We sell period-style lighting to decorators and builders, and their porch and entrance jobs keep asking for a tall, shallow lantern that hangs flat on the wall.
We need a flush outdoor wall lantern with one candle-type lamp, 600 a year.

1. Size: 550 to 680 mm high, no more than 210 mm wide, no more than 160 mm out from the wall.
2. Mass: 6.5 kg at most. The mounting must bear four times the lantern's weight.
3. It must fit octagon outlet boxes with #8-32 screws 69.9 or 88.9 mm apart. The ears may lie upright, level or diagonal, and up to 10 degrees out; the lantern must still hang plumb.
4. Lamp: one flame-tip E12 lamp, 27 x 88 mm, 120 V, 60 W. Keep its glass 20 mm or more from the panes and from whatever stands behind it.
5. One person on a ladder changes the lamp without tools and without touching a wire. Nothing taken off may weigh over 5 kg. The lamp holder must stand a 20 N push at its mouth, any way.
6. Use: outdoors under a porch, damp locations, to UL 1598. Wind-blown rain that gets in must get out again.
7. Look: black ironwork, with ornament above and below the body. Light goes to the front and both sides. The lamp should read as a candle, and the back behind it shouldn't look bare.
8. Glass: bubbled, breaking without sharp shards, replaceable. Our suppliers' panes come up to 1.5 mm oversize.
9. Factory cost: 220 dollars or less, with tooling written off within two years.
10. We're a mid-sized lighting maker with sheet-metal, machining, welding, polishing and assembly departments. Outside suppliers do casting, spinning, stamping, moulding, extrusion, plating, painting, glass and electrical parts.

The designer's answer:

**What the wall has to carry**

I start at the limits. Four times 6.5 kg is 255 N. With the centre of mass halfway out, at 80 mm, that tips the lantern with 20 N m. The usual crossbar on two box screws takes this badly: with the ears upright and 69.9 mm apart, the upper screw sees about 290 N of pull, and with the ears level there is no height between the screws at all. So I use a wall plate with four wall screws of its own, 180 mm apart in height. The same moment then pulls about 57 N on each upper screw.

The plate is 1.52 mm galvanised sheet, 220 mm high, with its two sides folded out. Eight curved slots on each box circle let it turn 16 degrees either way from upright, level or diagonal. The installer turns it plumb, then drives the wall screws.

A back pan of 1.21 mm steel goes over the plate. Two nuts pressed into the pan drop into open cradles on the plate, which hold the pan with its holes in line while four M4 screws go in from the sides. There is only 0.3 mm of play a side and no lead-in, so the pan has to be started one side first. I accept that for a pan that doesn't rattle.

**Getting at the lamp**

A hinged front is the obvious choice, and nobody would have to lift much. But it needs a second frame round the pane, hinges, a latch and hand fitting, 600 times a year, and it puts a moving joint on the rainy side. Against 220 dollars I choose a cage that comes off whole: front, sides, glass, roof and ornament. Pan, lamp and wires stay on the wall.

The cage hangs by four notches in its rear edges on the heads of the pan's side screws. Two thumb screws lock it. To take it off, you undo them, lift 3 mm and pull forward. Going back on, 25 degree ramps lead the notches up over the heads. The screws stand 21 mm from the wall, which leaves 13 mm behind a 16 mm thumb head.

The price is weight in the hands. Glass is 1.0 kg, the cage sheet 0.8, floor and ceiling 0.8, roof and skirt 0.5, the scrolls 0.3 and the rest 0.4: about 4 kg. On a ladder, with one hand wanted for the lamp, that needs a tie. A cord to the pan would have to let the cage hang clear below the arm, and one so long would lie slack about the lamp when the cage is on. So a tool lanyard rated for at least 5 kg has to come in the box; it isn't in the model yet, and must join the parts list before release. Before the thumb screws are undone, its loop is drawn tight round the finial's 16 mm neck, under the 26.5 mm ball, and its other end is made fast to the ladder, with little slack. It holds the cage if it slips and while the lamp is changed. The cage's centre of mass lies within 3 mm of the finial's axis, so it hangs upright.

**Sheet or casting**

A cast frame would suit the ironwork look. If its tooling cost 20,000 dollars, two years' 1,200 lanterns would carry 17 dollars each before any metal is poured. Laser cutting and folding need no such tooling, so the cage is one blank of 1.52 mm steel, folded twice, 152 wide, 118 deep and 458.5 high. Aluminium would be lighter, but the mass limit doesn't call for it, and mild steel is cheaper and easier to weld in thin sheet. Zinc plating under black powder coat protects the weldments, and keeps masked threads and earth seats from being bare steel.

Floor and ceiling are 3.04 mm plate, thick enough for six turns of M3 thread. They are welded into the cage. The ornament is a flat scroll cut from 4.76 mm plate, one standing through the roof and one under the floor. It needs only a laser and a weld, where a forged scroll needs a smith. A turned ball finial clamps the roof to a stud on the ceiling, and the upper scroll's foot keys the roof so that it can't turn on that one stud.

**Glass that is never quite the size ordered**

Tempered glass breaks safely but can't be trimmed, so the steel has to allow for it. Each 3 mm pane stands on the floor in a silicone channel, with more channel on its upright edges and at its head. Screwed angle strips press the rubber. Above the rubber there is 2.4 mm free. The side panes could slide backwards once the cage is off, so their strips have claws round both edges, with 1.6 mm to spare in width.

The margins come out uneven: glass to steel is 1.5 mm below, 3.9 above, 3.5 beside the front pane and 2.3 beside the side panes. The smallest lap over a window is 5 mm, at the head.

**Rain and heat**

The roof overhangs the cage by 16.5 mm and runs back to 2 mm from the wall. An O-ring seals the finial's hole, and the scroll's slot is welded all round. The roof is flat, so a film of water will stay on it. A skirt under it hides the air outlets. Four 8 mm holes in the floor, 201 mm2 together, drain water and let air in; four more in the ceiling let it rise, and notches in the cage's top edge let it out.

The pan's corners are welded shut. The installer seals the pan to the wall along its top and sides and leaves the bottom open. The cage stands 8 mm off the wall, so it clears a 5 mm bead and a lamp change leaves the seal whole. That seal depends on the installer's care.

**The candle**

A 1/8 inch pipe, bent once, carries the lamp 45 mm in front of the pan and brings the leads through. A 20 N push at the holder's mouth acts 140 mm above the pipe's level leg: 2.8 N m, and 2,800 / 81 mm3 is 35 MPa. At the start of the upper thread the lever is 93 mm and the section 43 mm3, which gives 43 MPa. Mild steel yields at 235. The pipe is silver brazed into a turned boss, and the boss to the pan, so the arm can't turn and is earthed.

Collar, cup, brass seat and socket clamp together on the upper thread. An ivory steel tube, 25.4 mm across, covers the socket as the candle. Behind the flame stands a notched black disc 98 mm across, which I call the reflector after those of old oil lamps. Being black, it is a backdrop and adds little light.

Boss and arm are plain mild steel because they are brazed. Finial, collar and cup are never welded or brazed, so they are free-cutting steel from the lathe. Glass, socket, lamp, fasteners and terminals are bought; the silicone is cut from extruded profile.

**Order of assembly**

Welding, clinching and brazing come first, then plating and powder. Channels go on the panes, panes into the cage from behind, the front one first, then the side strips, then the front strips. Washer, roof, O-ring and finial close the cage. On the pan go reflector, candle parts, leads and earth. On site: wall plate, splices, pan, sealant, lamp, cage, thumb screws.

**Check against the brief**

- Size: met, 609 high, 185 wide, 142.5 from the wall.
- Mass: met, 5.67 kg.
- Four times the weight: 222 N, taken 80 mm from the wall and so 59 mm in front of the M4 pan screws. Each takes 56 N down and 39 N from the tipping, 68 N together, about 8 MPa. Ample on paper; the whole mounting is to be tested.
- Outlet boxes: met, both pitches, 16 degrees either way.
- Lamp: met, an E12 holder rated 75 W at 120 V, with 26 mm from the glass to the reflector and 31 to the front pane.
- Lamp change: met only once the lanyard is supplied: two thumb screws, no tools, no wires. The cage is about 4 kg by estimate, to be weighed. That is still a lot on a ladder, and the main price of having no door. The lanyard takes it out of the hands, but only if it is kept for the next lamp and used. Lanyard, finial and stud have to be tested with a dropped cage.
- Push on the holder: the arm is strong enough; how far the thin pan face and the holder's own bracket give is to be tested.
- UL 1598, with temperatures at 60 W and rain: to be tested.
- Look: met in its means: black steel, scrolls, three glazed sides, a candle and a disc behind it.
- Glass: met for bubbles and safe breaking, with tempered seeded panes; met for panes 1.5 mm oversize, but only just at the sides: such a pane is 84.5 mm wide with its rubber, between claws 84.6 mm apart before paint, so the rubber has to give a little. All panes can be replaced, but the front one needs all six strips and both side panes out, since these stand behind its edges.
- Cost: not costed, so not shown. Material, bought parts, coating and labour, plus any tooling spread over 1,200 lanterns, have to be summed against 220 dollars before release. Laser-cut and folded sheet, bar turning, stock pipe and the lift-off cage help to keep the cost down.

design.py (build123d, millimetres) builds the pieces and their assembly, and ends with product, the parts list, where each made piece names the folder of its shop programs. Its other words: bodies: what moves as one, the first standing still; joins: how the copies of a body hold; cables: drawn only; order: each copy with the way it comes from, and how far; show: about six seconds of the product at work; stands: false if it is held, hung or bolted down; mounted: what a wall, door or bench holds; hosted: borne by the machine named in part_of; in_place: wound, tied or threaded where it sits; carries: the load of its use; yearly: how many are made in a year; spec: the ratings, loads, sizes and flows of such a product. Part 1 of 2:

FILE: design.py
"""Flush outdoor wall lantern with one candle lamp. The cage's back is at y = 0, and the wall at WALL_Y. For a new lamp, two thumb screws come out and the cage lifts off."""
import math
import random

from build123d import *


# Steel sheet and plate; each bend's inside radius is the thickness
THIN, SHEET, PLATE, SCROLL_T = 1.21, 1.52, 3.04, 4.76
TAB_PLAY = 0.2  # of a tab in its slot

# Cage
CAGE_W, CAGE_H = 152, 458.5
CAGE_D = 118
STILE, SILL, WINDOW_H, WINDOW_R = 16, 14, 430, 2
SIDE_WINDOW_W = 66
VENT_L, VENT_H = 50, 2.5  # notches behind the skirt: the ceiling's tabs lie in them, and air leaves above these
DRAIN_D, DRAIN_X, DRAIN_Y = 8, (-39, -13, 13, 39), -82  # drains in the floor, vents in the ceiling
INSIDE_W, INSIDE_D = CAGE_W - 2 * SHEET, CAGE_D - SHEET

# Roof
ROOF_T, ROOF_OUT, SKIRT_OUT, SKIRT_H, CORNER_R = 2.28, 16.5, 9, 12.5, 1
ROOF_BACK = 6  # roof and skirt run on behind the cage, over the wall seal
ROOF_W, ROOF_D = CAGE_W + 2 * ROOF_OUT, CAGE_D + ROOF_OUT + ROOF_BACK
SKIRT_W, SKIRT_D = CAGE_W + 2 * SKIRT_OUT, CAGE_D + SKIRT_OUT + ROOF_BACK
AXIS_Y = -67  # finial and candle

# Scroll, right half: each edge is a start, a heading and tangent arcs (radius, turn)
SCROLL_H = 78
SCROLL_FOOT = 26.5
EYE, CUSP_R = (14.5, 58.5), 1.5  # both edges of the spiral start at its eye
SCROLL_BACK = (CAGE_W / 2, SCROLL_FOOT), 180, [(200, -3), (26, -71), (240, -4), (17, 29), (25, 39), (18, 80)]
SCROLL_THROAT = EYE, -90, [(3, -91), (4.5, -107), (9, -64), (14, -88), (120, 7), (35, 50), (4, -157)]
SCROLL_CURL = EYE, 90, [(1.5, 225), (0.5, -145), (3, -104), (5, -103), (8, -143), (12, -50), (40, -15)]

# Finial: domed foot, ring with a lip, and ball
FOOT_D, FOOT_RIM, FOOT_R = 34, 1.5, 12
FOOT_H, FOOT_TOP_D, RING_D, RING_H = 9.5, 16, 25, 4
BAND_D, LIP_H = 23.5, 1.2
BALL_D, BALL_Z, NECK_D, NECK_R = 26.5, 27, 11, 1.5
COVE_R, EDGE_R = 0.5, 0.5  # creases and edges of the turned pieces
FINIAL_M, FINIAL_TAP, FINIAL_DRILL = 6, 13, 17
ORING_ID, ORING_CORD, ORING_SEAT_D, ORING_SEAT_H = 10, 1.5, 13, 1.15

# Glazing
GLASS_T, PANE_H, FRONT_PANE_W, SIDE_PANE_W = 3, 444.5, 142, 80  # there is room for glass that comes 1.6 too large
CHANNEL_WALL, CHANNEL_H, CHANNEL_GRIP, SQUEEZE = 1.5, 6.5, 0.2, 0.5
SILL_CHANNEL_H = 11  # level with the sill, so that rain runs off over it
SEED_PITCH, SEED_SIZES = 24, ((1, 0.8), (1.6, 1.2), (5, 0.6))  # bubbles in the glass: spacing; length and diameter
CHANNEL_W = GLASS_T + 2 * CHANNEL_WALL
UPRIGHT_L = PANE_H + CHANNEL_WALL - SILL_CHANNEL_H
RETAINER_L, RETAINER_W, RETAINER_H = 70, 21, 9
RETAINER_PITCH, RETAINER_HOLE_Y = 50, 15
RETAINER_IN = CHANNEL_W - SQUEEZE
SIDE_RETAINER_L, CLAW_L, CLAW_UP = 87, 5.8, 3  # over its two claws; their length, and their height above the foot
STOP_D, STOP_L, STOP_GAP, STOP_PITCH = 4, 10, 1.5, 150  # studs on the pan catch a side pane that is pushed in
STOP_X = INSIDE_W / 2 - CHANNEL_W - STOP_GAP - STOP_D / 2

# Back pan and wall plate
PLAY, MOUNT_PLAY = 0.5, 0.3  # a side, outside and inside the pan, for bends and coat; the screws spring the flanges together
WALL_Y, BEAD = 8, 5  # the cage stands clear of an uneven wall, and of the bead that seals the pan to it
WALL_GAP = 1  # behind the pan; it stays open below, as a drain
LIFT = 3  # pan and cage go on this much too high and drop into place
PAN_IN, PAN_CORNER, PAN_SEAM = 22, 3.5, 0.2  # how far its face stands inside the cage; bend relief, and weld gap at the corners
PAN_W, PAN_H, PAN_D = INSIDE_W - 2 * PLAY, CAGE_H - VENT_H - 2 * PLATE - LIFT - 4 * PLAY, PAN_IN + WALL_Y - WALL_GAP
MOUNT_W, MOUNT_H, MOUNT_D = PAN_W - 2 * THIN - 2 * MOUNT_PLAY, 220, 27
SCREW_OUT, PAN_SCREW_PITCH, CAGE_SCREW_UP = 13, 170, 112.5  # side screws, far enough from the wall for fingers and key
HEAD_D, CAGE_HOLE = 7, 5.5
HOOK_RAMP, HOOK_FLARE, HOOK_TIP_R = 25, 2, 0.5  # pushed on, the cage rides up these ramps and over the pan screws' heads
CLINCH_D, CLINCH_H, CRADLE_D = 7.9, 2, 8.5  # the pan's nuts rest in cradles on the wall plate, with the screw holes in line
WALL_SCREW_GRID = 110, 180
WIRE_HOLE, BOX_SLOT_W, BOX_SLOT_ARC, BOX_SLOTS = 36, 4.8, 32, 8
BOX_PITCHES = 69.9, 88.9  # #8-32 screws of 3 1/2 and 4 inch octagon outlet boxes
M3_CLEAR, M4_CLEAR, M6_CLEAR, WALL_CLEAR, CLINCH_HOLE = 3.4, 4.5, 6.6, 5.5, 5.4
EARTH_STUD_X, EARTH_STUD_DROP = 35, 155  # on the pan, so low that the earth lead is the longest
EARTH_SCREW_AT = 18, -18  # on the wall plate, over the box
CLIP_UP = 30  # the leads' clip, above the arm

# Reflector: notches stand at seven even places round the rim, single or in pairs
REFLECTOR_D, REFLECTOR_UP = 98, 235
NOTCH_PLACES, NOTCH_SINGLES, NOTCH_SPREAD = 7, (0, 2, 5), 7
NOTCH_W, NOTCH_DEEP, NOTCH_R, LOBE_R = 5, 4.5, 0.8, 2.5
SPACER_D, SPACER_BORE, SPACER_L = 12, 6.4, 4  # behind the reflector

# Arm and candle
IPS_D, IPS_PITCH, IPS_CORE, IPS_CLEAR = 10.08, 0.941, 9.1, 10.4  # 1/8 IPS lamp thread (1/8-27 NPSM, straight); tap drill, clearance hole
ARM_D, ARM_WALL = 10.2, 1.6  # 1/8 inch (DN 6) pipe, which the die threads as it comes
ARM_UP, ARM_RISE = 65, 47  # its axis above the cage's bottom; from there to the collar
ARM_R, ARM_TAIL, ARM_TIP, TAIL_THREAD = 22.5, 14, 5, 7
RUN_OUT = 3  # of the arm's thread, in the collar's counterbore
BOSS_D = 34
BOSS_RIM, BOSS_H, BOSS_TOP_D, BOSS_R = 2.5, 11, 14, 14
COLLAR_CORE_D, COLLAR_BEADS = 15.5, ((20, 6.5), (18.5, 5.5))  # diameter and height of each bead
CUP_D, CUP_H, CUP_RIM, CUP_WAIST, CUP_R = 39, 9.5, 1.6, 27.5, 14
CUP_BEAD_D, CUP_BEAD_H = 31, 4.5
DISH_D, DISH_FLOOR_D, DISH_DEEP = 36, 30, 1
SEAT_D, SEAT_H = 28.5, 3.5
SPIGOT_D, SPIGOT_H = 23, 4
SLEEVE_D, SLEEVE_L = 25.4, 74
SLEEVE_WALL = 0.9
ARM_REACH = -AXIS_Y - PAN_IN
COLLAR_H = sum(h for _, h in COLLAR_BEADS)

# Bought units
E12_D, E12_PITCH, E12_H = 11.9, 2.54, 16  # E12 candelabra cap
SOCKET_D, SOCKET_H, HICKEY_H, LINER_D = 19, 64, 37, 22
LAMP_ROWS = [(16, 5.9, 0), (21, 9, 0), (28, 11.8, 0), (36, 13.1, 0), (45, 13.5, 0), (54, 12.8, 0), (63, 10.4, 0.1),
             (71, 7.2, 0.4), (77, 4.2, 0.8), (83, 2.2, 1.4), (88, 1.3, 1.8)]  # height, radius, lean of the flame tip
FILAMENT_Z = 47
LUG_T, STUD_FLANGE_H, STUD_L, FINIAL_STUD_L = 0.75, 1, 10, 16
LOCK_WASHER_T, SPRING_M3_T, SPRING_M4_T, PLAIN_M4_T, PLAIN_M6_T = 0.8, 0.8, 0.9, 0.8, 1.6  # washers
THUMB_D, THUMB_H, THUMB_L, THUMB_GROOVES = 16, 3.5, 8, 46  # M4 thumb screw
CLIP_D, CLIP_W, CLIP_T, CLIP_BEND, CLIP_HOLE, CLIP_HX, CLIP_END, CLIP_LEGS = 4, 10, 1.2, 1, 4.4, 10, 15, 2.6  # P-clip
SLEEVING_D, SLEEVING_BORE, SLEEVING_OUT = 5.6, 5, 3  # lines the arm and stands out of both ends
BUSHING_BORE = 7

# Heights above the lower scroll's tip
Z_CAGE = SCROLL_H
Z_FLOOR = Z_CAGE + PLATE
Z_ROOF = Z_CAGE + CAGE_H
Z_CEILING = Z_ROOF - VENT_H - PLATE
Z_MID = (Z_FLOOR + LIFT + Z_CEILING) / 2  # of pan and wall plate
Z_ARM, Z_REFLECTOR = Z_CAGE + ARM_UP, Z_CAGE + REFLECTOR_UP
Z_COLLAR = Z_ARM + ARM_RISE
Z_SEAT = Z_COLLAR + COLLAR_H + CUP_H - DISH_DEEP
Z_SOCKET = Z_SEAT + SEAT_H + SPIGOT_H + LOCK_WASHER_T
STACK_H = Z_SOCKET - Z_COLLAR
Z_LAMP = Z_SOCKET + SOCKET_H - E12_H

# Each pane's foot on the floor, with y pointing inward
SIDE_PANE_Y = -INSIDE_D + CHANNEL_W + SIDE_RETAINER_L / 2  # the front claws back the front pane's corners
PANES = [Pos(0, -INSIDE_D), *(Pos(s * INSIDE_W / 2, SIDE_PANE_Y) * Rot(0, 0, 90 * s) for s in (-1, 1))]
RETAINER_HOLES = [Pos(s * RETAINER_PITCH / 2, RETAINER_HOLE_Y) for s in (-1, 1)]
RETAINER_TAPS = [(pane * Pos(0, RETAINER_IN) * hole).position for pane in PANES for hole in RETAINER_HOLES]

UP = (Align.CENTER, Align.CENTER, Align.MIN)
DOWN = (Align.CENTER, Align.CENTER, Align.MAX)
ON_X = (Align.CENTER, Align.MIN)


def folded_u(width, depth, length, t):
    """Sheet on z = 0, centred, with both its x edges folded up."""
    with BuildPart() as u:
        with BuildSketch(Plane.XZ):
            RectangleRounded(width, 2 * depth, 2 * t, align=ON_X)
            offset(amount=-t, mode=Mode.SUBTRACT)
            Rectangle(width, depth, align=ON_X, mode=Mode.INTERSECT)
        extrude(amount=length / 2, both=True)
    return u.part


def round_off(sketch, radius, *corners):
    """Fillets the sketch's vertices that are nearest to the given corners."""
    fillet([sketch.vertices().sort_by_distance((*c, 0))[0] for c in corners], radius)


def cage_front_cuts():
    with BuildSketch() as cuts:
        with Locations((0, SILL)):
            RectangleRounded(CAGE_W - 2 * STILE, WINDOW_H, WINDOW_R, align=ON_X)
        with Locations((0, CAGE_H)):
            Rectangle(VENT_L, 2 * (VENT_H + PLATE))
    return cuts.sketch


def hook():
    """A notch in the cage's rear edge, about the pan screw's head that it hangs on."""
    r, slope = HEAD_D / 2 + PLAY, math.tan(math.radians(HOOK_RAMP))
    lip, low = r - LIFT, -r - LIFT
    with BuildSketch() as notch:
        SlotCenterPoint((0, -(PLAY + LIFT) / 2), (0, -PLAY), 2 * r)
        Polygon((0, low), (SCREW_OUT, low - HOOK_FLARE), (SCREW_OUT, lip + (SCREW_OUT - r) * slope), (0, lip - r * slope), align=None)
        round_off(notch, HOOK_TIP_R, (r, lip))
    return notch.sketch


def cage_side_cuts():
    """What is cut from each side of the cage: x from the front face, y from the bottom."""
    screws = Pos(CAGE_D - SCREW_OUT, Z_MID - Z_CAGE)
    hooks = [screws * p * hook() for p in GridLocations(0, PAN_SCREW_PITCH, 1, 2)]
    with BuildSketch() as cuts:
        with Locations((CAGE_D + SIDE_PANE_Y, SILL)):
            RectangleRounded(SIDE_WINDOW_W, WINDOW_H, WINDOW_R, align=ON_X)
        with Locations((CAGE_D + SIDE_PANE_Y, CAGE_H)):
            Rectangle(VENT_L, 2 * (VENT_H + PLATE))
        with Locations((CAGE_D, CAGE_H)):  # room for the upper scroll's foot, which keys the roof
            Rectangle(2 * (SCROLL_T + PLAY), 2 * (VENT_H + PLATE + PLAY))
        with Locations(screws * Pos(0, CAGE_SCREW_UP)):
            Circle(CAGE_HOLE / 2)
        add(hooks)
    return cuts.sketch


def make_cage():
    """Front on z = 0, height along y, sides rising toward the wall."""
    with BuildPart() as cage:
        with Locations((0, CAGE_H / 2)):
            add(folded_u(CAGE_W, CAGE_D, CAGE_H, SHEET))
        extrude(cage_front_cuts(), amount=SHEET, mode=Mode.SUBTRACT)
        extrude(Plane.ZY * cage_side_cuts(), amount=CAGE_W, both=True, mode=Mode.SUBTRACT)
    return cage.part


def make_floor():
    """Flush with the cage's bottom: both stand on the welding table."""
    with BuildPart() as floor:
        with BuildSketch() as outline:
            Rectangle(INSIDE_W, INSIDE_D, align=(Align.CENTER, Align.MAX))
            fillet(outline.vertices().group_by(Axis.Y)[0], SHEET + 0.5)
            with Locations([(x, DRAIN_Y) for x in DRAIN_X]):
                Circle(DRAIN_D / 2, mode=Mode.SUBTRACT)
        extrude(amount=PLATE)
        with Locations(RETAINER_TAPS):
            Hole(3 / 2)  # M3
    return floor.part


def make_ceiling():
    """Like the floor, but it ends before the upper scroll, and three tabs set its height."""
    with BuildPart() as ceiling:
        add(make_floor())
        Box(CAGE_W, 2 * (SCROLL_T + PLAY), PLATE, align=UP, mode=Mode.SUBTRACT)
        with Locations(PANES):
            Box(VENT_L - TAB_PLAY, SHEET, PLATE, align=(Align.CENTER, Align.MAX, Align.MIN))
    return ceiling.part


def make_roof():
    with BuildPart() as roof:
        with BuildSketch():
            with Locations((0, ROOF_BACK - ROOF_D / 2)):
                RectangleRounded(ROOF_W, ROOF_D, CORNER_R)
            with Locations((0, -SCROLL_T / 2)):  # the scroll is welded in here all round
                Rectangle(CAGE_W + TAB_PLAY, SCROLL_T + TAB_PLAY, mode=Mode.SUBTRACT)
            with Locations((0, AXIS_Y)):
                Circle(M6_CLEAR / 2, mode=Mode.SUBTRACT)
        extrude(amount=ROOF_T)
    return roof.part


def make_skirt():
    return folded_u(SKIRT_W, SKIRT_D, SKIRT_H, SHEET)


def arcs(start, heading, turns):
    """Draws a chain of tangent arcs, and gives its end."""
    for radius, turn in turns:
        start = JernArc(start, Vector(1, 0).rotate(Axis.Z, heading), radius, turn) @ 1
        heading += turn
    return start


def make_scroll():
    with BuildPart() as scroll:
        with BuildSketch() as outline:
            with BuildLine():
                back, throat, curl = arcs(*SCROLL_BACK), arcs(*SCROLL_THROAT), arcs(*SCROLL_CURL)
                Line(back, curl)
                Polyline(throat, (0, throat.Y), (0, 0), (CAGE_W / 2, 0), SCROLL_BACK[0])
            make_face()
            split(bisect_by=Plane.YZ)
            mirror(about=Plane.YZ)
            fillet(outline.vertices().filter_by_position(Axis.X, -0.1, 0.1).sort_by(Axis.Y)[-2:], CUSP_R)
            round_off(outline, CORNER_R, SCROLL_BACK[0], (-CAGE_W / 2, SCROLL_FOOT))
        extrude(amount=SCROLL_T)
    return scroll.part


def make_finial():
    foot, band, ring, ball = FOOT_D / 2, BAND_D / 2, RING_D / 2, BALL_D / 2
    waist, neck, top = FOOT_TOP_D / 2, NECK_D / 2, FOOT_H + RING_H
    lip, neck_z = top - LIP_H, BALL_Z - math.sqrt(ball**2 - neck**2)
    with BuildPart() as finial:
        with BuildSketch(Plane.XZ) as half:
            with BuildLine():
                Polyline((0, BALL_Z + ball), (0, 0), (foot, 0), (foot, FOOT_RIM))
                RadiusArc((foot, FOOT_RIM), (waist, FOOT_H), -FOOT_R)
                Polyline((waist, FOOT_H), (band, FOOT_H + 1), (band, lip - 0.5), (ring, lip), (ring, top), (neck, neck_z))
                RadiusArc((neck, neck_z), (0, BALL_Z + ball), -ball)
            make_face()
            round_off(half, NECK_R, (neck, neck_z))
            round_off(half, COVE_R, (waist, FOOT_H), (band, lip - 0.5))
            round_off(half, EDGE_R, (band, FOOT_H + 1), (ring, lip), (ring, top))
        revolve(axis=Axis.Z)
        Cylinder(FINIAL_M / 2, FINIAL_TAP, align=UP, mode=Mode.SUBTRACT)
        Cylinder((FINIAL_M - 1) / 2, FINIAL_DRILL, align=UP, mode=Mode.SUBTRACT)
        Cylinder(ORING_SEAT_D / 2, ORING_SEAT_H, align=UP, mode=Mode.SUBTRACT)
    return finial.part


def make_channel(length, height):
    """U-channel along x, open toward +z. It cushions the glass; what rain passes it drains through the floor."""
    with BuildPart() as channel:
        with BuildSketch(Plane.YZ):
            Rectangle(CHANNEL_W, height, align=ON_X)
            with Locations((0, CHANNEL_WALL)):
                Rectangle(GLASS_T - CHANNEL_GRIP, height, align=ON_X, mode=Mode.SUBTRACT)
        extrude(amount=length / 2, both=True)
    return channel.part


def make_front_channel():
    return make_channel(FRONT_PANE_W + 2 * CHANNEL_WALL, SILL_CHANNEL_H)


def make_side_channel():
    return make_channel(SIDE_PANE_W + 2 * CHANNEL_WALL, SILL_CHANNEL_H)


def make_head_channel():
    return make_channel(RETAINER_L, CHANNEL_H)


def make_upright_channel():
    return make_channel(UPRIGHT_L, CHANNEL_H)


def make_retainer():
    """An angle along x. It goes in tilted; as its screws draw the foot flat, the lip presses the channel at y = 0."""
    with BuildPart() as retainer:
        with BuildSketch(Plane.YZ):
            RectangleRounded(2 * RETAINER_W, 2 * RETAINER_H, 2 * THIN, align=Align.MIN)
            offset(amount=-THIN, mode=Mode.SUBTRACT)
            Rectangle(RETAINER_W, RETAINER_H, align=Align.MIN, mode=Mode.INTERSECT)
        extrude(amount=RETAINER_L / 2, both=True)
        with Locations(RETAINER_HOLES):
            Hole(M3_CLEAR / 2)
    return retainer.part


def make_side_retainer():
    """Its lip runs on as claws round both edges of the pane, which so stays in when the cage is off."""
    claws = folded_u(SIDE_RETAINER_L, CLAW_L, RETAINER_H - CLAW_UP, THIN)
    with BuildPart() as retainer:
        add(make_retainer())
        with Locations((0, THIN, (RETAINER_H + CLAW_UP) / 2)):
            add(claws, rotation=(90, 0, 0))
    return retainer.part


def pan_face_cuts():
    with BuildSketch() as cuts:
        with Locations((0, Z_ARM - Z_MID)):
            Circle(IPS_CLEAR / 2)
        with Locations((0, Z_REFLECTOR - Z_MID)):
            Circle(M4_CLEAR / 2)
        with GridLocations(2 * STOP_X, STOP_PITCH, 2, 2):
            Circle(STOP_D / 2)
    return cuts.sketch


def pan_side_cuts():
    with BuildSketch() as cuts, Locations((PAN_IN - SCREW_OUT, 0)):
        with Locations((0, CAGE_SCREW_UP)):
            Circle(CLINCH_HOLE / 2)
        with GridLocations(0, PAN_SCREW_PITCH, 1, 2):
            Circle(M4_CLEAR / 2)
    return cuts.sketch


def make_back_pan():
    """Face on z = 0, four flanges rising toward the wall."""
    with BuildPart() as pan:
        for width, length, turn in (PAN_W, PAN_H, 0), (PAN_H, PAN_W, 90):
            add(folded_u(width, PAN_D, length - 2 * PAN_CORNER, THIN), rotation=(0, 0, turn))
            with Locations((0, 0, PAN_CORNER)), PolarLocations((width - THIN) / 2, 2, turn):  # the flanges meet; seams and reliefs are TIG welded shut
                Box(THIN, length - 2 * (THIN + PAN_SEAM), PAN_D - PAN_CORNER, align=UP)
        extrude(pan_face_cuts(), amount=THIN, mode=Mode.SUBTRACT)
        extrude(Plane.ZY * pan_side_cuts(), amount=PAN_W, both=True, mode=Mode.SUBTRACT)
    return pan.part


def wall_plate_cuts():
    with BuildSketch() as cuts:
        Circle(WIRE_HOLE / 2)
        for pitch in BOX_PITCHES:  # curved slots: the plate turns plumb on a box whose ears are upright, level or on its diagonal
            with PolarLocations(0, BOX_SLOTS):
                SlotArc(Edge.make_circle(pitch / 2, start_angle=-BOX_SLOT_ARC / 2, end_angle=BOX_SLOT_ARC / 2), BOX_SLOT_W)
        with GridLocations(*WALL_SCREW_GRID, 2, 2):
            Circle(WALL_CLEAR / 2)
        with Locations(EARTH_SCREW_AT):
            Circle(CLINCH_HOLE / 2)
    return cuts.sketch


def wall_plate_flange():
    """Seen from the side: x from the wall, y from the middle."""
    with BuildSketch() as flange:
        RectangleRounded(2 * MOUNT_D, MOUNT_H, CORNER_R)
        with Locations((SCREW_OUT + WALL_Y, 0)):
            with GridLocations(0, PAN_SCREW_PITCH, 1, 2):
                Circle(CLINCH_HOLE / 2, mode=Mode.SUBTRACT)
            with Locations((0, CAGE_SCREW_UP + (CRADLE_D - CLINCH_D) / 2)):
                Circle(CRADLE_D / 2, mode=Mode.SUBTRACT)
    return flange.sketch


def make_wall_plate():
    with BuildPart() as plate:
        add(folded_u(MOUNT_W, MOUNT_D, MOUNT_H, SHEET))
        extrude(Plane.ZY * wall_plate_flange(), amount=MOUNT_W, both=True, mode=Mode.INTERSECT)
        extrude(wall_plate_cuts(), amount=SHEET, mode=Mode.SUBTRACT)
    return plate.part

def make_reflector():
    r = REFLECTOR_D / 2
    angles = [k * 360 / NOTCH_PLACES + side for k in range(NOTCH_PLACES) for side in ((0,) if k in NOTCH_SINGLES else (-NOTCH_SPREAD, NOTCH_SPREAD))]
    with BuildPart() as reflector:
        with BuildSketch() as disc:
            Circle(r)
            with Locations([Rot(0, 0, a) for a in angles]):
                Polygon((r - NOTCH_DEEP, 0), (r + NOTCH_DEEP, -NOTCH_W), (r + NOTCH_DEEP, NOTCH_W), align=None, mode=Mode.SUBTRACT)
            fillet(disc.vertices().group_by(lambda v: round(math.hypot(v.X, v.Y)))[-1], LOBE_R)
            fillet(disc.vertices().sort_by_distance((0, 0, 0))[:len(angles)], NOTCH_R)
        extrude(amount=SHEET)
    return reflector.part

def along_arm(outside, bore, beyond=0):
    """A tube whose tail points to the wall along +y, and its tip up the z axis."""
    tip = ARM_RISE + STACK_H + ARM_TIP + beyond
    with BuildPart() as tube:
        with BuildLine(Plane.YZ):
            FilletPolyline((0, tip), (0, 0), (ARM_REACH + ARM_TAIL + beyond, 0), radius=ARM_R)
        with BuildSketch(Plane.XY.offset(tip)):
            Circle(outside / 2)
            Circle(bore / 2, mode=Mode.SUBTRACT)
        sweep()
    return tube.part


def make_arm():
    with BuildPart() as arm:
        add(along_arm(ARM_D, ARM_D - 2 * ARM_WALL))
        with BuildSketch(Plane.XY.offset(ARM_RISE), Plane.ZX.offset(ARM_REACH + ARM_TAIL - TAIL_THREAD)):  # threaded 1/8 IPS at both ends
            Circle(ARM_D)
            Circle(IPS_D / 2, mode=Mode.SUBTRACT)
        extrude(amount=STACK_H + ARM_TIP, mode=Mode.SUBTRACT)
    return arm.part


def make_boss():
    with BuildPart() as boss:
        with BuildSketch(Plane.XZ):
            with BuildLine():
                Polyline((BOSS_TOP_D / 2, BOSS_H), (0, BOSS_H), (0, 0), (BOSS_D / 2, 0), (BOSS_D / 2, BOSS_RIM))
                RadiusArc((BOSS_D / 2, BOSS_RIM), (BOSS_TOP_D / 2, BOSS_H), -BOSS_R)
            make_face()
        revolve(axis=Axis.Z)
        Hole(IPS_CLEAR / 2)
    return boss.part


def make_collar():
    core = COLLAR_CORE_D / 2
    with BuildPart() as collar:
        with BuildSketch(Plane.XZ) as half:
            with BuildLine():
                z = 0
                for d, h in COLLAR_BEADS:
                    ThreePointArc((core, z), (d / 2, z + h / 2), (core, z + h))
                    z += h
                Polyline((core, COLLAR_H), (0, COLLAR_H), (0, 0), (core, 0))
            make_face()
            round_off(half, COVE_R, (core, COLLAR_BEADS[0][1]))
        revolve(axis=Axis.Z)
        Hole(IPS_D / 2)  # 1/8 IPS
        Cylinder(IPS_CLEAR / 2, RUN_OUT, align=UP, mode=Mode.SUBTRACT)
    return collar.part


def make_cup():
    rim, waist, floor = CUP_D / 2, CUP_WAIST / 2, CUP_H - DISH_DEEP
    with BuildPart() as cup:
        with BuildSketch(Plane.XZ) as half:
            with BuildLine():
                ThreePointArc((waist, 0), (CUP_BEAD_D / 2, CUP_BEAD_H / 2), (waist, CUP_BEAD_H))
                RadiusArc((waist, CUP_BEAD_H), (rim, CUP_H - CUP_RIM), -CUP_R)
                Polyline((rim, CUP_H - CUP_RIM), (rim, CUP_H), (DISH_D / 2, CUP_H), (DISH_FLOOR_D / 2, floor), (0, floor), (0, 0), (waist, 0))
            make_face()
            round_off(half, COVE_R, (waist, CUP_BEAD_H))
            round_off(half, EDGE_R, (rim, CUP_H - CUP_RIM))
        revolve(axis=Axis.Z)
        Hole(IPS_CLEAR / 2)
    return cup.part


def make_sleeve_seat():
    with BuildPart() as seat:
        Cylinder(SEAT_D / 2, SEAT_H, align=UP)
        chamfer(seat.edges().sort_by(Axis.Z)[-1], 0.5)
        Cylinder(SPIGOT_D / 2, SEAT_H + SPIGOT_H, align=UP)
        chamfer(seat.edges().sort_by(Axis.Z)[-1], 0.5)
        Hole(IPS_CLEAR / 2)
    return seat.part


def make_tube(outside, bore, length):
    with BuildPart() as tube:
        Cylinder(outside / 2, length, align=UP)
        Hole(bore / 2)
    return tube.part


def make_sleeve():
    return make_tube(SLEEVE_D, SLEEVE_D - 2 * SLEEVE_WALL, SLEEVE_L)


# Bought pieces


def make_seed(length, d):
    with BuildPart() as seed:
        with BuildSketch():
            SlotOverall(length, d)
            split(bisect_by=Plane.XZ)
        revolve(axis=Axis.X)
    return seed.part


def make_pane(width):
    """Seeded glass: bubbles lie scattered in it, drawn out across the pane."""
    chance, seeds, stray = random.Random(1), [make_seed(*size) for size in SEED_SIZES], SEED_PITCH / 2 - 3
    grid = GridLocations(SEED_PITCH, SEED_PITCH, int(width / SEED_PITCH), int(PANE_H / SEED_PITCH))
    bubbles = [Pos(p.position.X + chance.uniform(-stray, stray), 0, p.position.Y + chance.uniform(-stray, stray)) * chance.choice(seeds) for p in grid]
    with BuildPart() as pane:
        Box(width, GLASS_T, PANE_H)
        add(bubbles, mode=Mode.SUBTRACT)
    return pane.part


def make_hickey():
    """The socket's bracket, tapped 1/8 IPS."""
    with BuildPart() as hickey:
        Box(15, 11.5, HICKEY_H, align=UP)
        with Locations((0, 0, 4)):
            Box(12.6, 11.5, HICKEY_H, align=UP, mode=Mode.SUBTRACT)
        Cylinder(7.5, 4, align=UP)
        Hole(IPS_D / 2)
    return hickey.part


def make_socket_body():
    with BuildPart() as body:
        with Locations((0, 0, HICKEY_H)):
            Cylinder(SOCKET_D / 2, SOCKET_H - HICKEY_H, align=UP)
        with Locations((0, 0, SOCKET_H)):
            Cylinder(E12_D / 2 + 0.5, E12_H + 1, align=DOWN, mode=Mode.SUBTRACT)
    return body.part


def make_socket_contacts():
    """Screw shell and centre contact; the lamp's tip is at z = 0."""
    with BuildPart() as contacts:
        with Locations((0, 0, 3)):
            add(make_tube(E12_D + 1, E12_D, E12_H - 4))
        Cylinder(2.5, 1, align=DOWN)
    return contacts.part


def make_lamp_cap():
    with BuildPart() as cap:
        with BuildSketch(Plane.XZ):
            Polygon((0, 0), (2, 0), (E12_D / 2, 4), (E12_D / 2, E12_H), (0, E12_H), align=None)
        revolve(axis=Axis.Z)
    return cap.part


def make_lamp_glass():
    with BuildPart() as glass:
        for rows, wall, mode in (LAMP_ROWS, 0, Mode.ADD), (LAMP_ROWS[:-1], 0.6, Mode.SUBTRACT):
            for z, r, lean in rows:
                with BuildSketch(Plane.XY.offset(z)), Locations((lean, 0)):
                    Circle(r - wall)
            loft(mode=mode)
    return glass.part


def make_lamp_filament():
    with BuildPart() as filament:
        with BuildSketch(Plane.XZ):
            Polygon((0, E12_H), (4, E12_H), (4, E12_H + 6), (2, E12_H + 9), (2, FILAMENT_Z), (0, FILAMENT_Z), align=None)
            with Locations((0, FILAMENT_Z)):
                Ellipse(4.5, 8)
            split(bisect_by=Plane.YZ)
        revolve(axis=Axis.Z)
    return filament.part


def make_screw(d, length, head_d, head_h):
    """Pan head with a cross recess."""
    with BuildPart() as screw:
        Cylinder(head_d / 2, head_h, align=UP)
        fillet(screw.edges().sort_by(Axis.Z)[-1], head_h / 2)
        Cylinder(d / 2, length, align=DOWN)
        with Locations((0, 0, head_h)), PolarLocations(0, 2, angular_range=180):
            Box(head_d / 2, d / 5, head_h, mode=Mode.SUBTRACT)
    return screw.part


def make_cap_screw():
    """M4 x 6, with a hexagon socket."""
    with BuildPart() as screw:
        Cylinder(HEAD_D / 2, 4, align=UP)
        chamfer(screw.edges().sort_by(Axis.Z)[-1], 0.4)
        Cylinder(4 / 2, 6, align=DOWN)
        with BuildSketch(Plane.XY.offset(4)):
            RegularPolygon(3 / 2, 6, major_radius=False)
        extrude(amount=-2.2, mode=Mode.SUBTRACT)
    return screw.part


def make_thumb_screw():
    with BuildPart() as screw:
        Cylinder(THUMB_D / 2, THUMB_H, align=UP)
        chamfer(screw.edges().filter_by(GeomType.CIRCLE), 0.4)
        with PolarLocations(THUMB_D / 2, THUMB_GROOVES):
            Box(0.6, 0.6, THUMB_H, rotation=(0, 0, 45), align=UP, mode=Mode.SUBTRACT)
        Cylinder(4 / 2, THUMB_L, align=DOWN)
    return screw.part


def make_nut(d, flats, height):
    with BuildPart() as nut:
        with BuildSketch():
            RegularPolygon(flats / 2, 6, major_radius=False)
            Circle(d / 2, mode=Mode.SUBTRACT)
        extrude(amount=height)
    return nut.part


def make_clinch_nut():
    with BuildPart() as nut:
        Cylinder(CLINCH_D / 2, CLINCH_H, align=UP)
        Cylinder(CLINCH_HOLE / 2, 0.9, align=DOWN)
        Hole(4 / 2)
    return nut.part


def make_weld_stud(d, length):
    with BuildPart() as stud:
        Cylinder((d + 1.5) / 2, STUD_FLANGE_H, align=UP)
        Cylinder(d / 2, length, align=UP)
    return stud.part


def make_ring_terminal():
    with BuildPart() as lug:
        with BuildSketch():
            Circle(4)
            Rectangle(7, 2.8, align=(Align.MIN, Align.CENTER))
            Circle(4.3 / 2, mode=Mode.SUBTRACT)
        extrude(amount=LUG_T)
        with BuildSketch(Plane.YZ.offset(6.2)), Locations((0, 1.65)):
            Circle(1.65)
            Circle(0.9, mode=Mode.SUBTRACT)
        extrude(amount=4.8)
    return lug.part


def make_bushing():
    """Screws on the arm's tail, which ends at z = 0, and guards the leads."""
    with BuildPart() as bushing:
        with Locations((0, 0, -4)):
            add(make_tube(13, IPS_D, 4))
        add(make_tube(13, BUSHING_BORE, 1.5))
    return bushing.part


def make_clip():
    r, b = CLIP_D / 2 + CLIP_T / 2, CLIP_BEND + CLIP_T / 2  # to the middle of the band: the loop, the upper leg's bend
    zl, zu = r + CLIP_T / 2, 1.5 * CLIP_T + 0.2
    fall = math.asin((zl - zu - b) / (r + b))
    xb = (r + b) * math.cos(fall)
    deg = math.degrees(fall)
    with BuildPart() as band:
        with BuildLine(Plane.XZ) as path:
            Line((CLIP_END, CLIP_T / 2), (0, CLIP_T / 2))
            CenterArc((0, zl), r, -90, -270 - deg)
            CenterArc((xb, zu + b), b, 180 - deg, 90 + deg)
            Line((xb, zu), (CLIP_END, zu))
        with BuildSketch(Plane(origin=(CLIP_END, 0, CLIP_T / 2), x_dir=(0, 1, 0), z_dir=(-1, 0, 0))):
            Rectangle(CLIP_W, CLIP_T)
        sweep(path=path.line)
        with Locations((CLIP_HX, 0)):
            Cylinder(CLIP_HOLE / 2, 10, mode=Mode.SUBTRACT)
        fillet(band.edges().filter_by(Axis.Z).group_by(Axis.X)[-1], 0.4 * CLIP_W)  # the legs' rounded ends
    return band.part


def make_wire_nut():
    with BuildPart() as nut:
        Cone(5, 3, 18, align=UP)
        Cone(4, 1.5, 14, align=UP, mode=Mode.SUBTRACT)
    return nut.part


def make_o_ring():
    with BuildPart() as ring:
        Torus((ORING_ID + ORING_CORD) / 2, ORING_CORD / 2)
    return ring.part


def make_wall_seal():
    """A fillet of sealant on the wall, along the pan's top and down both its sides."""
    with BuildPart() as bead:
        with BuildSketch():
            Rectangle(PAN_W + 2 * BEAD, PAN_H + 2 * BEAD)
        extrude(amount=BEAD - 0.5, taper=45)
        Box(PAN_W, PAN_H, BEAD, align=UP, mode=Mode.SUBTRACT)
        split(bisect_by=Plane.ZX.offset(PAN_CORNER - PAN_H / 2))
    return bead.part


# Places: z of the piece points away from the wall, toward it, or down
OUTWARD, INWARD, FLIP = Rot(90, 0, 0), Rot(-90, 0, 180), Rot(0, 180, 0)
PAN_BACK = -PAN_IN + THIN
WIRE_NUTS = [(x, -7, Z_MID + 12) for x in (-24, -13, 13)]
EARTH_STUD = Pos(EARTH_STUD_X, PAN_BACK, Z_MID - EARTH_STUD_DROP) * INWARD * Rot(0, 0, 90)
EARTH_LUG = EARTH_STUD * Pos(0, 0, STUD_FLANGE_H + PLAIN_M4_T)
CLIP_STUD = Pos(-CLIP_HX, PAN_BACK, Z_ARM + CLIP_UP) * INWARD
EARTH_SCREW = Pos(EARTH_SCREW_AT[0], WALL_Y - SHEET, Z_MID + EARTH_SCREW_AT[1]) * OUTWARD * Rot(0, 0, -90)
PAN_SCREW_UPS = -PAN_SCREW_PITCH / 2, PAN_SCREW_PITCH / 2


def at_sides(half_width, *ups):
    """Places on the left and the right side, so far above the middle, z pointing outward."""
    return [Pos(s * half_width, -SCREW_OUT, Z_MID + up) * Rot(0, 90 * s, 0) for s in (-1, 1) for up in ups]


if __name__ == "__main__":
    scroll, retainer, side_retainer = make_scroll(), make_retainer(), make_side_retainer()
    side_channel, head_channel, upright_channel = make_side_channel(), make_head_channel(), make_upright_channel()
    side_pane, clinch_nut, stud, lug, wire_nut = make_pane(SIDE_PANE_W), make_clinch_nut(), make_weld_stud(4, STUD_L), make_ring_terminal(), make_wire_nut()
    washer, nut, stop = make_tube(9, 4.3, PLAIN_M4_T), make_nut(4, 7, 3.2), Cylinder(STOP_D / 2, STOP_L, align=UP)
    spring_washer, retainer_washer = make_tube(7.6, 4.1, SPRING_M4_T), make_tube(6.2, 3.1, SPRING_M3_T)  # split rings
    m3_screw, cap_screw, thumb_screw = make_screw(3, 5, 5.6, 2.4), make_cap_screw(), make_thumb_screw()
    wall_screw, box_screw = make_screw(4.8, 32, 9.1, 4), make_screw(4.2, 19, 8.2, 2.9)

    glass_z = PANE_H / 2 + CHANNEL_WALL
    glass = [Pos(0, 0, Z_FLOOR) * pane * Pos(0, CHANNEL_W / 2, glass_z) for pane in PANES]
    foot = Pos(0, 0, -glass_z)
    uprights = [g * Pos(0, 0, (PANE_H - UPRIGHT_L) / 2) * Rot(0, a, 0) * Pos(0, 0, -w / 2 - CHANNEL_WALL)
                for g, w in zip(glass, (FRONT_PANE_W, SIDE_PANE_W, SIDE_PANE_W)) for a in (90, -90)]
    retainers = [Pos(0, 0, z) * pane * Pos(0, RETAINER_IN) * turn for pane in PANES for z, turn in ((Z_FLOOR, Rot()), (Z_CEILING, FLIP))]
    retainer_screws = [p * hole * Pos(0, 0, THIN) for p in retainers[::2] + retainers[1::2] for hole in RETAINER_HOLES]
    wall, pan = Pos(0, WALL_Y, Z_MID) * OUTWARD, Pos(0, PAN_BACK, Z_MID) * OUTWARD
    behind_reflector = Pos(0, PAN_BACK, Z_REFLECTOR) * INWARD
    axis = Pos(0, AXIS_Y)

    assembly = Compound(children=[
        wall * make_wall_plate(),  # Wall plate-1
        *[wall * p * Pos(0, 0, SHEET) * wall_screw for p in GridLocations(*WALL_SCREW_GRID, 2, 2)],  # Wall screw
        *[wall * p * Pos(0, 0, SHEET) * box_screw for p in PolarLocations(BOX_PITCHES[1] / 2, 2, 45)],  # Box screw
        *[p * FLIP * clinch_nut for p in at_sides(MOUNT_W / 2 - SHEET, *PAN_SCREW_UPS) + at_sides(PAN_W / 2 - THIN, CAGE_SCREW_UP)],  # Clinch nut
        EARTH_SCREW * Pos(0, 0, -SHEET) * FLIP * clinch_nut,  # Clinch nut
        EARTH_SCREW * Pos(0, 0, LUG_T + SPRING_M4_T) * make_screw(4, 6, 8, 3.1),  # Earth screw-1
        EARTH_LUG * lug,  # Earth terminal-1
        EARTH_SCREW * lug,  # Earth terminal-2
        Pos(0, -PAN_IN, Z_MID) * INWARD * make_back_pan(),  # Back pan-1
        wall * make_wall_seal(),  # Wall seal-1
        *[pan * p * stop for p in GridLocations(2 * STOP_X, STOP_PITCH, 2, 2)],  # Pane stop
        *[p * cap_screw for p in at_sides(PAN_W / 2, *PAN_SCREW_UPS)],  # Pan screw
        EARTH_STUD * stud,  # Weld stud-1
        EARTH_STUD * Pos(0, 0, STUD_FLANGE_H) * washer,  # Earth washer-1
        EARTH_LUG * Pos(0, 0, LUG_T) * spring_washer,  # Spring washer-1
        EARTH_LUG * Pos(0, 0, LUG_T + SPRING_M4_T) * nut,  # Nut-1
        Pos(0, -PAN_IN - SPACER_L, Z_REFLECTOR) * OUTWARD * Rot(0, 0, 90) * make_reflector(),  # Reflector-1
        Pos(0, -PAN_IN - SPACER_L, Z_REFLECTOR) * INWARD * stud,  # Weld stud-2
        Pos(0, -PAN_IN, Z_REFLECTOR) * OUTWARD * make_tube(SPACER_D, SPACER_BORE, SPACER_L),  # Spacer-1
        behind_reflector * spring_washer,  # Spring washer-2
        behind_reflector * Pos(0, 0, SPRING_M4_T) * nut,  # Nut-2
        EARTH_SCREW * Pos(0, 0, LUG_T) * spring_washer,  # Spring washer-3
        CLIP_STUD * stud,  # Weld stud-3
        CLIP_STUD * make_tube(12, 6.4, PLAIN_M6_T),  # Clip seat-1
        CLIP_STUD * Pos(-CLIP_HX, 0, PLAIN_M6_T) * make_clip(),  # Lead clip-1
        CLIP_STUD * Pos(0, 0, PLAIN_M6_T + CLIP_LEGS) * washer,  # Clip washer-1
        CLIP_STUD * Pos(0, 0, PLAIN_M6_T + CLIP_LEGS + PLAIN_M4_T) * nut,  # Nut-3
        axis * Pos(0, 0, Z_ARM) * make_arm(),  # Arm-1
        axis * Pos(0, 0, Z_ARM) * along_arm(SLEEVING_D, SLEEVING_BORE, SLEEVING_OUT),  # Sleeving-1
        Pos(0, -PAN_IN, Z_ARM) * OUTWARD * make_boss(),  # Boss-1
        Pos(0, ARM_TAIL - PAN_IN, Z_ARM) * INWARD * make_bushing(),  # Bushing-1
        axis * Pos(0, 0, Z_COLLAR) * make_collar(),  # Collar-1
        axis * Pos(0, 0, Z_COLLAR + COLLAR_H) * make_cup(),  # Cup-1
        axis * Pos(0, 0, Z_SEAT) * make_sleeve_seat(),  # Sleeve seat-1
        axis * Pos(0, 0, Z_SEAT + SEAT_H) * make_sleeve(),  # Candle sleeve-1
        axis * Pos(0, 0, Z_SOCKET - LOCK_WASHER_T) * make_tube(17, IPS_CLEAR, LOCK_WASHER_T),  # Lock washer-1
        axis * Pos(0, 0, Z_SOCKET) * make_hickey(),  # Socket hickey-1
        axis * Pos(0, 0, Z_SOCKET) * make_socket_body(),  # Socket body-1
        axis * Pos(0, 0, Z_LAMP) * make_socket_contacts(),  # Socket contacts-1
        axis * Pos(0, 0, Z_SOCKET) * make_tube(LINER_D, SOCKET_D, SOCKET_H),  # Socket liner-1
        axis * Pos(0, 0, Z_LAMP) * make_lamp_cap(),  # Bulb cap-1
        axis * Pos(0, 0, Z_LAMP) * make_lamp_glass(),  # Bulb glass-1
        axis * Pos(0, 0, Z_LAMP) * make_lamp_filament(),  # Bulb filament-1
        *[Pos(p) * wire_nut for p in WIRE_NUTS],  # Wire nut
        Pos(0, -CAGE_D, Z_CAGE) * INWARD * make_cage(),  # Cage-1
        *[p * thumb_screw for p in at_sides(CAGE_W / 2, CAGE_SCREW_UP)],  # Cage screw
        Pos(0, 0, Z_CAGE) * make_floor(),  # Floor-1
        Pos(0, 0, Z_CEILING) * make_ceiling(),  # Ceiling-1
        Pos(0, 0, Z_CAGE) * OUTWARD * Rot(0, 0, 180) * scroll,  # Scroll-1
        Pos(0, 0, Z_CEILING) * OUTWARD * scroll,  # Scroll-2
        Pos(0, 0, Z_ROOF) * make_roof(),  # Roof-1
        Pos(0, ROOF_BACK - SKIRT_D, Z_ROOF - SKIRT_H / 2) * INWARD * make_skirt(),  # Skirt-1
        axis * Pos(0, 0, Z_ROOF - VENT_H) * make_weld_stud(FINIAL_M, FINIAL_STUD_L),  # Finial stud-1
        axis * Pos(0, 0, Z_ROOF - VENT_H) * make_tube(30, 10.5, VENT_H),  # Roof washer-1
        axis * Pos(0, 0, Z_ROOF + ROOF_T + ORING_SEAT_H / 2) * make_o_ring(),  # O-ring-1
        axis * Pos(0, 0, Z_ROOF + ROOF_T) * make_finial(),  # Finial-1
        glass[0] * make_pane(FRONT_PANE_W),  # Front pane-1

        *[g * side_pane for g in glass[1:]],  # Side pane
        glass[0] * foot * make_front_channel(),  # Front channel-1
        *[g * foot * side_channel for g in glass[1:]],  # Side channel
        *[g * FLIP * foot * head_channel for g in glass],  # Head channel
        *[p * upright_channel for p in uprights],  # Upright channel
        *[p * retainer for p in retainers[:2]],  # Retainer
        *[p * side_retainer for p in retainers[2:]],  # Side retainer
        *[p * retainer_washer for p in retainer_screws],  # Retainer washer
        *[p * Pos(0, 0, SPRING_M3_T) * m3_screw for p in retainer_screws],  # Retainer screw
    ])


def copies(name, *numbers):
    return [f"{name}-{n}" for n in numbers]


def put(names, way=None, travel=30):
    names = [names] if isinstance(names, str) else names
    return {"put": names, "from": list(way), "travel": travel} if way else {"put": names}

def thread(male, d, pitch, start, end):
    """Along the piece's z axis, or between two points."""
    start, end = ([0, 0, v] if isinstance(v, (int, float)) else list(v) for v in (start, end))
    return {"male": male, "d": d, "pitch": pitch, "from": start, "to": end}


def ips(start, end, male=False):
    return thread(male, IPS_D, IPS_PITCH, start, end)


def lead(colour, *points, d=2.2):
    """A lead through points (x, y, z, direction); 2.2 across is 18 AWG."""
    return {"d": d, "finish": f"{colour} plastic", "through": [["lantern", list(p[:3]), list(p[3])] for p in points]}


LEFT, RIGHT, FRONT, BEHIND, BELOW, ABOVE = (-1, 0, 0), (1, 0, 0), (0, -1, 0), (0, 1, 0), (0, 0, -1), (0, 0, 1)
BLACK = "black paint"
STEEL = {"material": "mild steel S235", "finish": BLACK}
FOLDED = {"material": "steel DC01", "finish": BLACK}
TURNED = {"material": "free-cutting steel 11SMnPb30", "finish": BLACK}
SILICONE = {"material": "silicone", "finish": "black rubber"}
GLASS = {"material": "glass", "finish": "clear"}
SOCKET = "lamp holder E12, porcelain, on a 1/8 IPS hickey, with liner and 150 C leads, 120 V 75 W"
BULB = "flame-tip lamp bulb E12, 27 x 88, clear, 120 V 60 W"
BLACK_STAINLESS = {"material": "stainless steel 304", "finish": "blackened steel"}
ZINC = {"material": "zinc steel", "finish": "zinc steel"}
STUD = {"material": "mild steel S235", "finish": "copper plated steel"}
TAPPED = {**STEEL, "threads": [thread(False, 3, 0.5, (p.X, p.Y, 0), (p.X, p.Y, PLATE)) for p in RETAINER_TAPS]}


def socket_lead(colour, x, splice):
    """From the socket down the arm, out of the bushing, through the clip, and up behind the pan to its wire nut."""
    sag, clip_y = ARM_R * (1 - math.cos(math.radians(45))), PAN_BACK + PLAIN_M6_T + CLIP_T + CLIP_D / 2
    return lead(colour, (3 * x, AXIS_Y, Z_SOCKET + HICKEY_H, BELOW), (x, AXIS_Y, Z_SOCKET + 12, BELOW), (x, AXIS_Y, Z_ARM + ARM_R, BELOW),
                (x, AXIS_Y + sag, Z_ARM + sag, (0, 1, -1)), (x, AXIS_Y + ARM_R, Z_ARM, BEHIND), (x, ARM_TAIL + SLEEVING_OUT - PAN_IN, Z_ARM, BEHIND),
                (x, 1, Z_ARM + 7, ABOVE), *[(x, clip_y, Z_ARM + CLIP_UP + s * CLIP_W / 2, ABOVE) for s in (-1, 1)], *into(splice))


def into(splice):
    """A lead's last points, up into a wire nut."""
    x, y, z = splice
    return (x, y, z - 50, ABOVE), (x, y, z + 12, ABOVE)


def house_wire(colour, splice):
    """The building's 14 AWG wire, from the outlet box to its wire nut; the wall switch and the breaker lie in the black one."""
    x, y, z = splice
    return lead(colour, (x / 2, WALL_Y + 11, Z_MID - 6, FRONT), (x / 2, WALL_Y - 3, Z_MID - 6, FRONT), (x, y + 2, z - 2, ABOVE), (x, y, z + 12, ABOVE), d=2.8)


GLAZING = {  # each pane's four channels, and the ways they are pushed on from
    "Front pane-1": (["Front channel-1", "Head channel-1", *copies("Upright channel", 1, 2)], (BELOW, ABOVE, LEFT, RIGHT)),
    "Side pane-1": (["Side channel-1", "Head channel-2", *copies("Upright channel", 3, 4)], (BELOW, ABOVE, BEHIND, FRONT)),
    "Side pane-2": (["Side channel-2", "Head channel-3", *copies("Upright channel", 5, 6)], (BELOW, ABOVE, FRONT, BEHIND)),
}

product = {
    "name": "Wall lantern",
    "yearly": 600,
    "pieces": {
        "Cage": {"folder": "cage", **FOLDED},
        "Floor": {"folder": "floor", **TAPPED},
        "Ceiling": {"folder": "ceiling", **TAPPED},
        "Roof": {"folder": "roof", **STEEL},
        "Skirt": {"folder": "skirt", **FOLDED},
        "Scroll": {"folder": "scroll", **STEEL},
        "Finial": {"folder": "finial", **TURNED, "threads": [thread(False, FINIAL_M, 1, ORING_SEAT_H, FINIAL_TAP)]},
        "Retainer": {"folder": "retainer", **FOLDED},
        "Side retainer": {"folder": "side_retainer", **FOLDED},
        "Front channel": {"folder": "front_channel", **SILICONE},
        "Side channel": {"folder": "side_channel", **SILICONE},
        "Head channel": {"folder": "head_channel", **SILICONE},
        "Upright channel": {"folder": "upright_channel", **SILICONE},
        "Back pan": {"folder": "back_pan", **FOLDED},
        "Wall plate": {"folder": "wall_plate", "material": "galvanised steel DX51D", "finish": "zinc steel"},
        "Reflector": {"folder": "reflector", **FOLDED},
        "Arm": {"folder": "arm", **STEEL, "threads": [ips(ARM_RISE, ARM_RISE + STACK_H + ARM_TIP, True),
                                                      ips((0, ARM_REACH + ARM_TAIL - TAIL_THREAD, 0), (0, ARM_REACH + ARM_TAIL, 0), True)]},
        "Boss": {"folder": "boss", **STEEL},
        "Collar": {"folder": "collar", **TURNED, "threads": [ips(RUN_OUT, COLLAR_H)]},
        "Cup": {"folder": "cup", **TURNED},
        "Sleeve seat": {"folder": "sleeve_seat", "material": "brass C360", "finish": "brass"},
        "Candle sleeve": {"folder": "candle_sleeve", "material": "mild steel S235", "finish": "#e9e3c6 paint"},
        "Front pane": {"bought": f"tempered seeded glass pane {FRONT_PANE_W} x {PANE_H} x {GLASS_T}", **GLASS},
        "Side pane": {"bought": f"tempered seeded glass pane {SIDE_PANE_W} x {PANE_H} x {GLASS_T}", **GLASS},
        "Socket hickey": {"bought": SOCKET, **ZINC, "grams": 12, "threads": [ips(0, 4)]},
        "Socket body": {"bought": SOCKET, "material": "porcelain", "finish": "white", "grams": 13},
        "Socket contacts": {"bought": SOCKET, "material": "brass", "finish": "brass", "grams": 2, "threads": [thread(False, E12_D, E12_PITCH, 3, E12_H - 1)]},
        "Socket liner": {"bought": SOCKET, "material": "glass fibre", "finish": "white", "grams": 6},
        "Bulb cap": {"bought": BULB, "material": "brass", "finish": "brass", "grams": 2, "threads": [thread(True, E12_D, E12_PITCH, 4, E12_H)]},
        "Bulb glass": {"bought": BULB, "material": "glass", "finish": "#ffe8d6 glass", "grams": 8},
        "Bulb filament": {"bought": BULB, "material": "tungsten on a glass stem", "finish": "#ffd9a0", "grams": 1},
        "Wall screw": {"bought": "TAPPING 4.8x32", "material": "stainless steel 304", "finish": "stainless steel"},  # No. 10, into wood or the installer's plugs
        "Box screw": {"bought": "pan head outlet box screw #8-32 x 3/4", **ZINC, "hosted": True},
        "Earth screw": {"bought": "ISO7045 M4x6", "finish": "green paint"},
        "Pan screw": {"bought": "ISO4762 M4x6", **BLACK_STAINLESS},
        "Cage screw": {"bought": "knurled thumb screw M4 x 8, low, head 16 x 3.5", "material": "zinc steel", "finish": "blackened steel",  # black zinc: its head covers a zinc seat, and earths the cage there
                       "threads": [thread(True, 4, 0.7, 0, -THUMB_L)]},
        "Retainer screw": {"bought": "ISO7045 M3x5", **BLACK_STAINLESS},
        "Retainer washer": {"bought": "spring lock washer M3, DIN 127 B, 3.1 x 6.2 x 0.8", **BLACK_STAINLESS},
        "Clinch nut": {"bought": "CLINCH M4"},
        "Pane stop": {"bought": "STUD M4x10", "material": "zinc steel", "finish": BLACK},
        "Nut": {"bought": "ISO4032 M4"},
        "O-ring": {"bought": "ORING 10x1.5", "material": "rubber EPDM"},
        "Weld stud": {"bought": "weld stud M4 x 10, ISO 13918 PT, steel 4.8, copper plated", **STUD, "threads": [thread(True, 4, 0.7, 2, STUD_L)]},
        "Finial stud": {"bought": "weld stud M6 x 16, ISO 13918 PT, steel 4.8, copper plated", **STUD, "threads": [thread(True, FINIAL_M, 1, 2, FINIAL_STUD_L)]},
        "Spring washer": {"bought": "spring lock washer M4, DIN 127 B, 4.1 x 7.6 x 0.9", **ZINC},
        "Spacer": {"bought": "round spacer M6 x 4, outside 12", **BLACK_STAINLESS},
        "Roof washer": {"bought": "large or penny washer ISO7093 M10, 30 x 2.5, zinc steel", **ZINC},  # backs the roof against the finial, and earths it
        "Lock washer": {"bought": "toothed lock washer 1/8 IPS", **ZINC},
        "Bushing": {"bought": "nylon cord bushing 1/8 IPS", "material": "PA6", "finish": "black plastic", "threads": [ips(-4, 0)]},
        "Sleeving": {"bought": "silicone-coated glass braid sleeving, bore 5, wall 0.3, 200 C", **SILICONE},
        "Wall seal": {"bought": "neutral-cure silicone sealant, black, 5 mm bead", **SILICONE},
        "Lead clip": {"bought": "nylon P-clip 4 mm, 10 wide, M4, black", "material": "PA6", "finish": "black plastic"},
        "Clip seat": {"bought": "ISO7089 M6"},  # round the stud's flange
        "Clip washer": {"bought": "ISO7089 M4"},
        "Earth washer": {"bought": "ISO7089 M4"},  # a flat seat for the terminal, on the stud's flange
        "Earth terminal": {"bought": "uninsulated crimp ring terminal M4, 0.5-1.5 mm2", "material": "copper, tinned", "finish": "tin"},
        "Wire nut": {"bought": "twist-on wire connector, 18 to 14 AWG, 300 V", "material": "PP V0", "finish": "orange plastic", "grams": 1},
    },
    "bodies": {"lantern": []},
    "joins": [
        ["Cage-1", "Floor-1", "weld"], ["Cage-1", "Ceiling-1", "weld"],  # TIG, as are the next three
        ["Scroll-1", "Floor-1", "weld"], ["Scroll-2", "Roof-1", "weld"], ["Skirt-1", "Roof-1", "weld"],
        *[[stud, "Back pan-1", "weld"] for stud in copies("Weld stud", 1, 3)], ["Weld stud-2", "Reflector-1", "weld"], ["Finial stud-1", "Ceiling-1", "weld"],  # capacitor discharge
        ["Arm-1", "Boss-1", "solder"], ["Boss-1", "Back pan-1", "solder"],  # silver brazed by torch in a jig: the arm is plumb, earthed and sealed for good
        *[[nut, "Wall plate-1", "press"] for nut in copies("Clinch nut", 1, 2, 3, 4, 7)],  # clinched, like the next: the sheet flows into a groove
        *[[nut, "Back pan-1", "press"] for nut in copies("Clinch nut", 5, 6) + copies("Pane stop", 1, 2, 3, 4)],
        ["Wall seal-1", "Back pan-1", "glue"],  # it cures on pan and wall
        *[[channel, pane, "clamp"] for pane, (channels, _) in GLAZING.items() for channel in channels],  # its lips grip the glass
        *[[channels[0], "Floor-1", "rests"] for channels, _ in GLAZING.values()],  # each pane stands on the floor, with room above it
        ["Candle sleeve-1", "Sleeve seat-1", "rests"],
    ],
    "cables": [
        socket_lead("black", -1.2, WIRE_NUTS[0]), socket_lead("white", 1.2, WIRE_NUTS[1]),
        lead("green", (*(EARTH_LUG * Pos(9, 0, 1.65)).position, ABOVE), (EARTH_STUD_X, -15, Z_MID - 100, ABOVE), *into(WIRE_NUTS[2])),
        lead("green", (*(EARTH_SCREW * Pos(9, 0, 1.65)).position, BELOW), (26, -2, Z_MID - 50, BELOW), *into(WIRE_NUTS[2])),
        *[house_wire(colour, splice) for colour, splice in zip(("black", "white", "green"), WIRE_NUTS)],
    ],
    "order": [  # each weldment is plated and powder coated after its last weld, braze or clinch, before anything else goes on
        {"group": "roof", "steps": [put("Roof-1"), put("Skirt-1", BELOW), put("Scroll-2", ABOVE)]},
        *[{"group": f"glazed {pane}", "steps": [put(pane), *map(put, *edges)]} for pane, edges in GLAZING.items()],
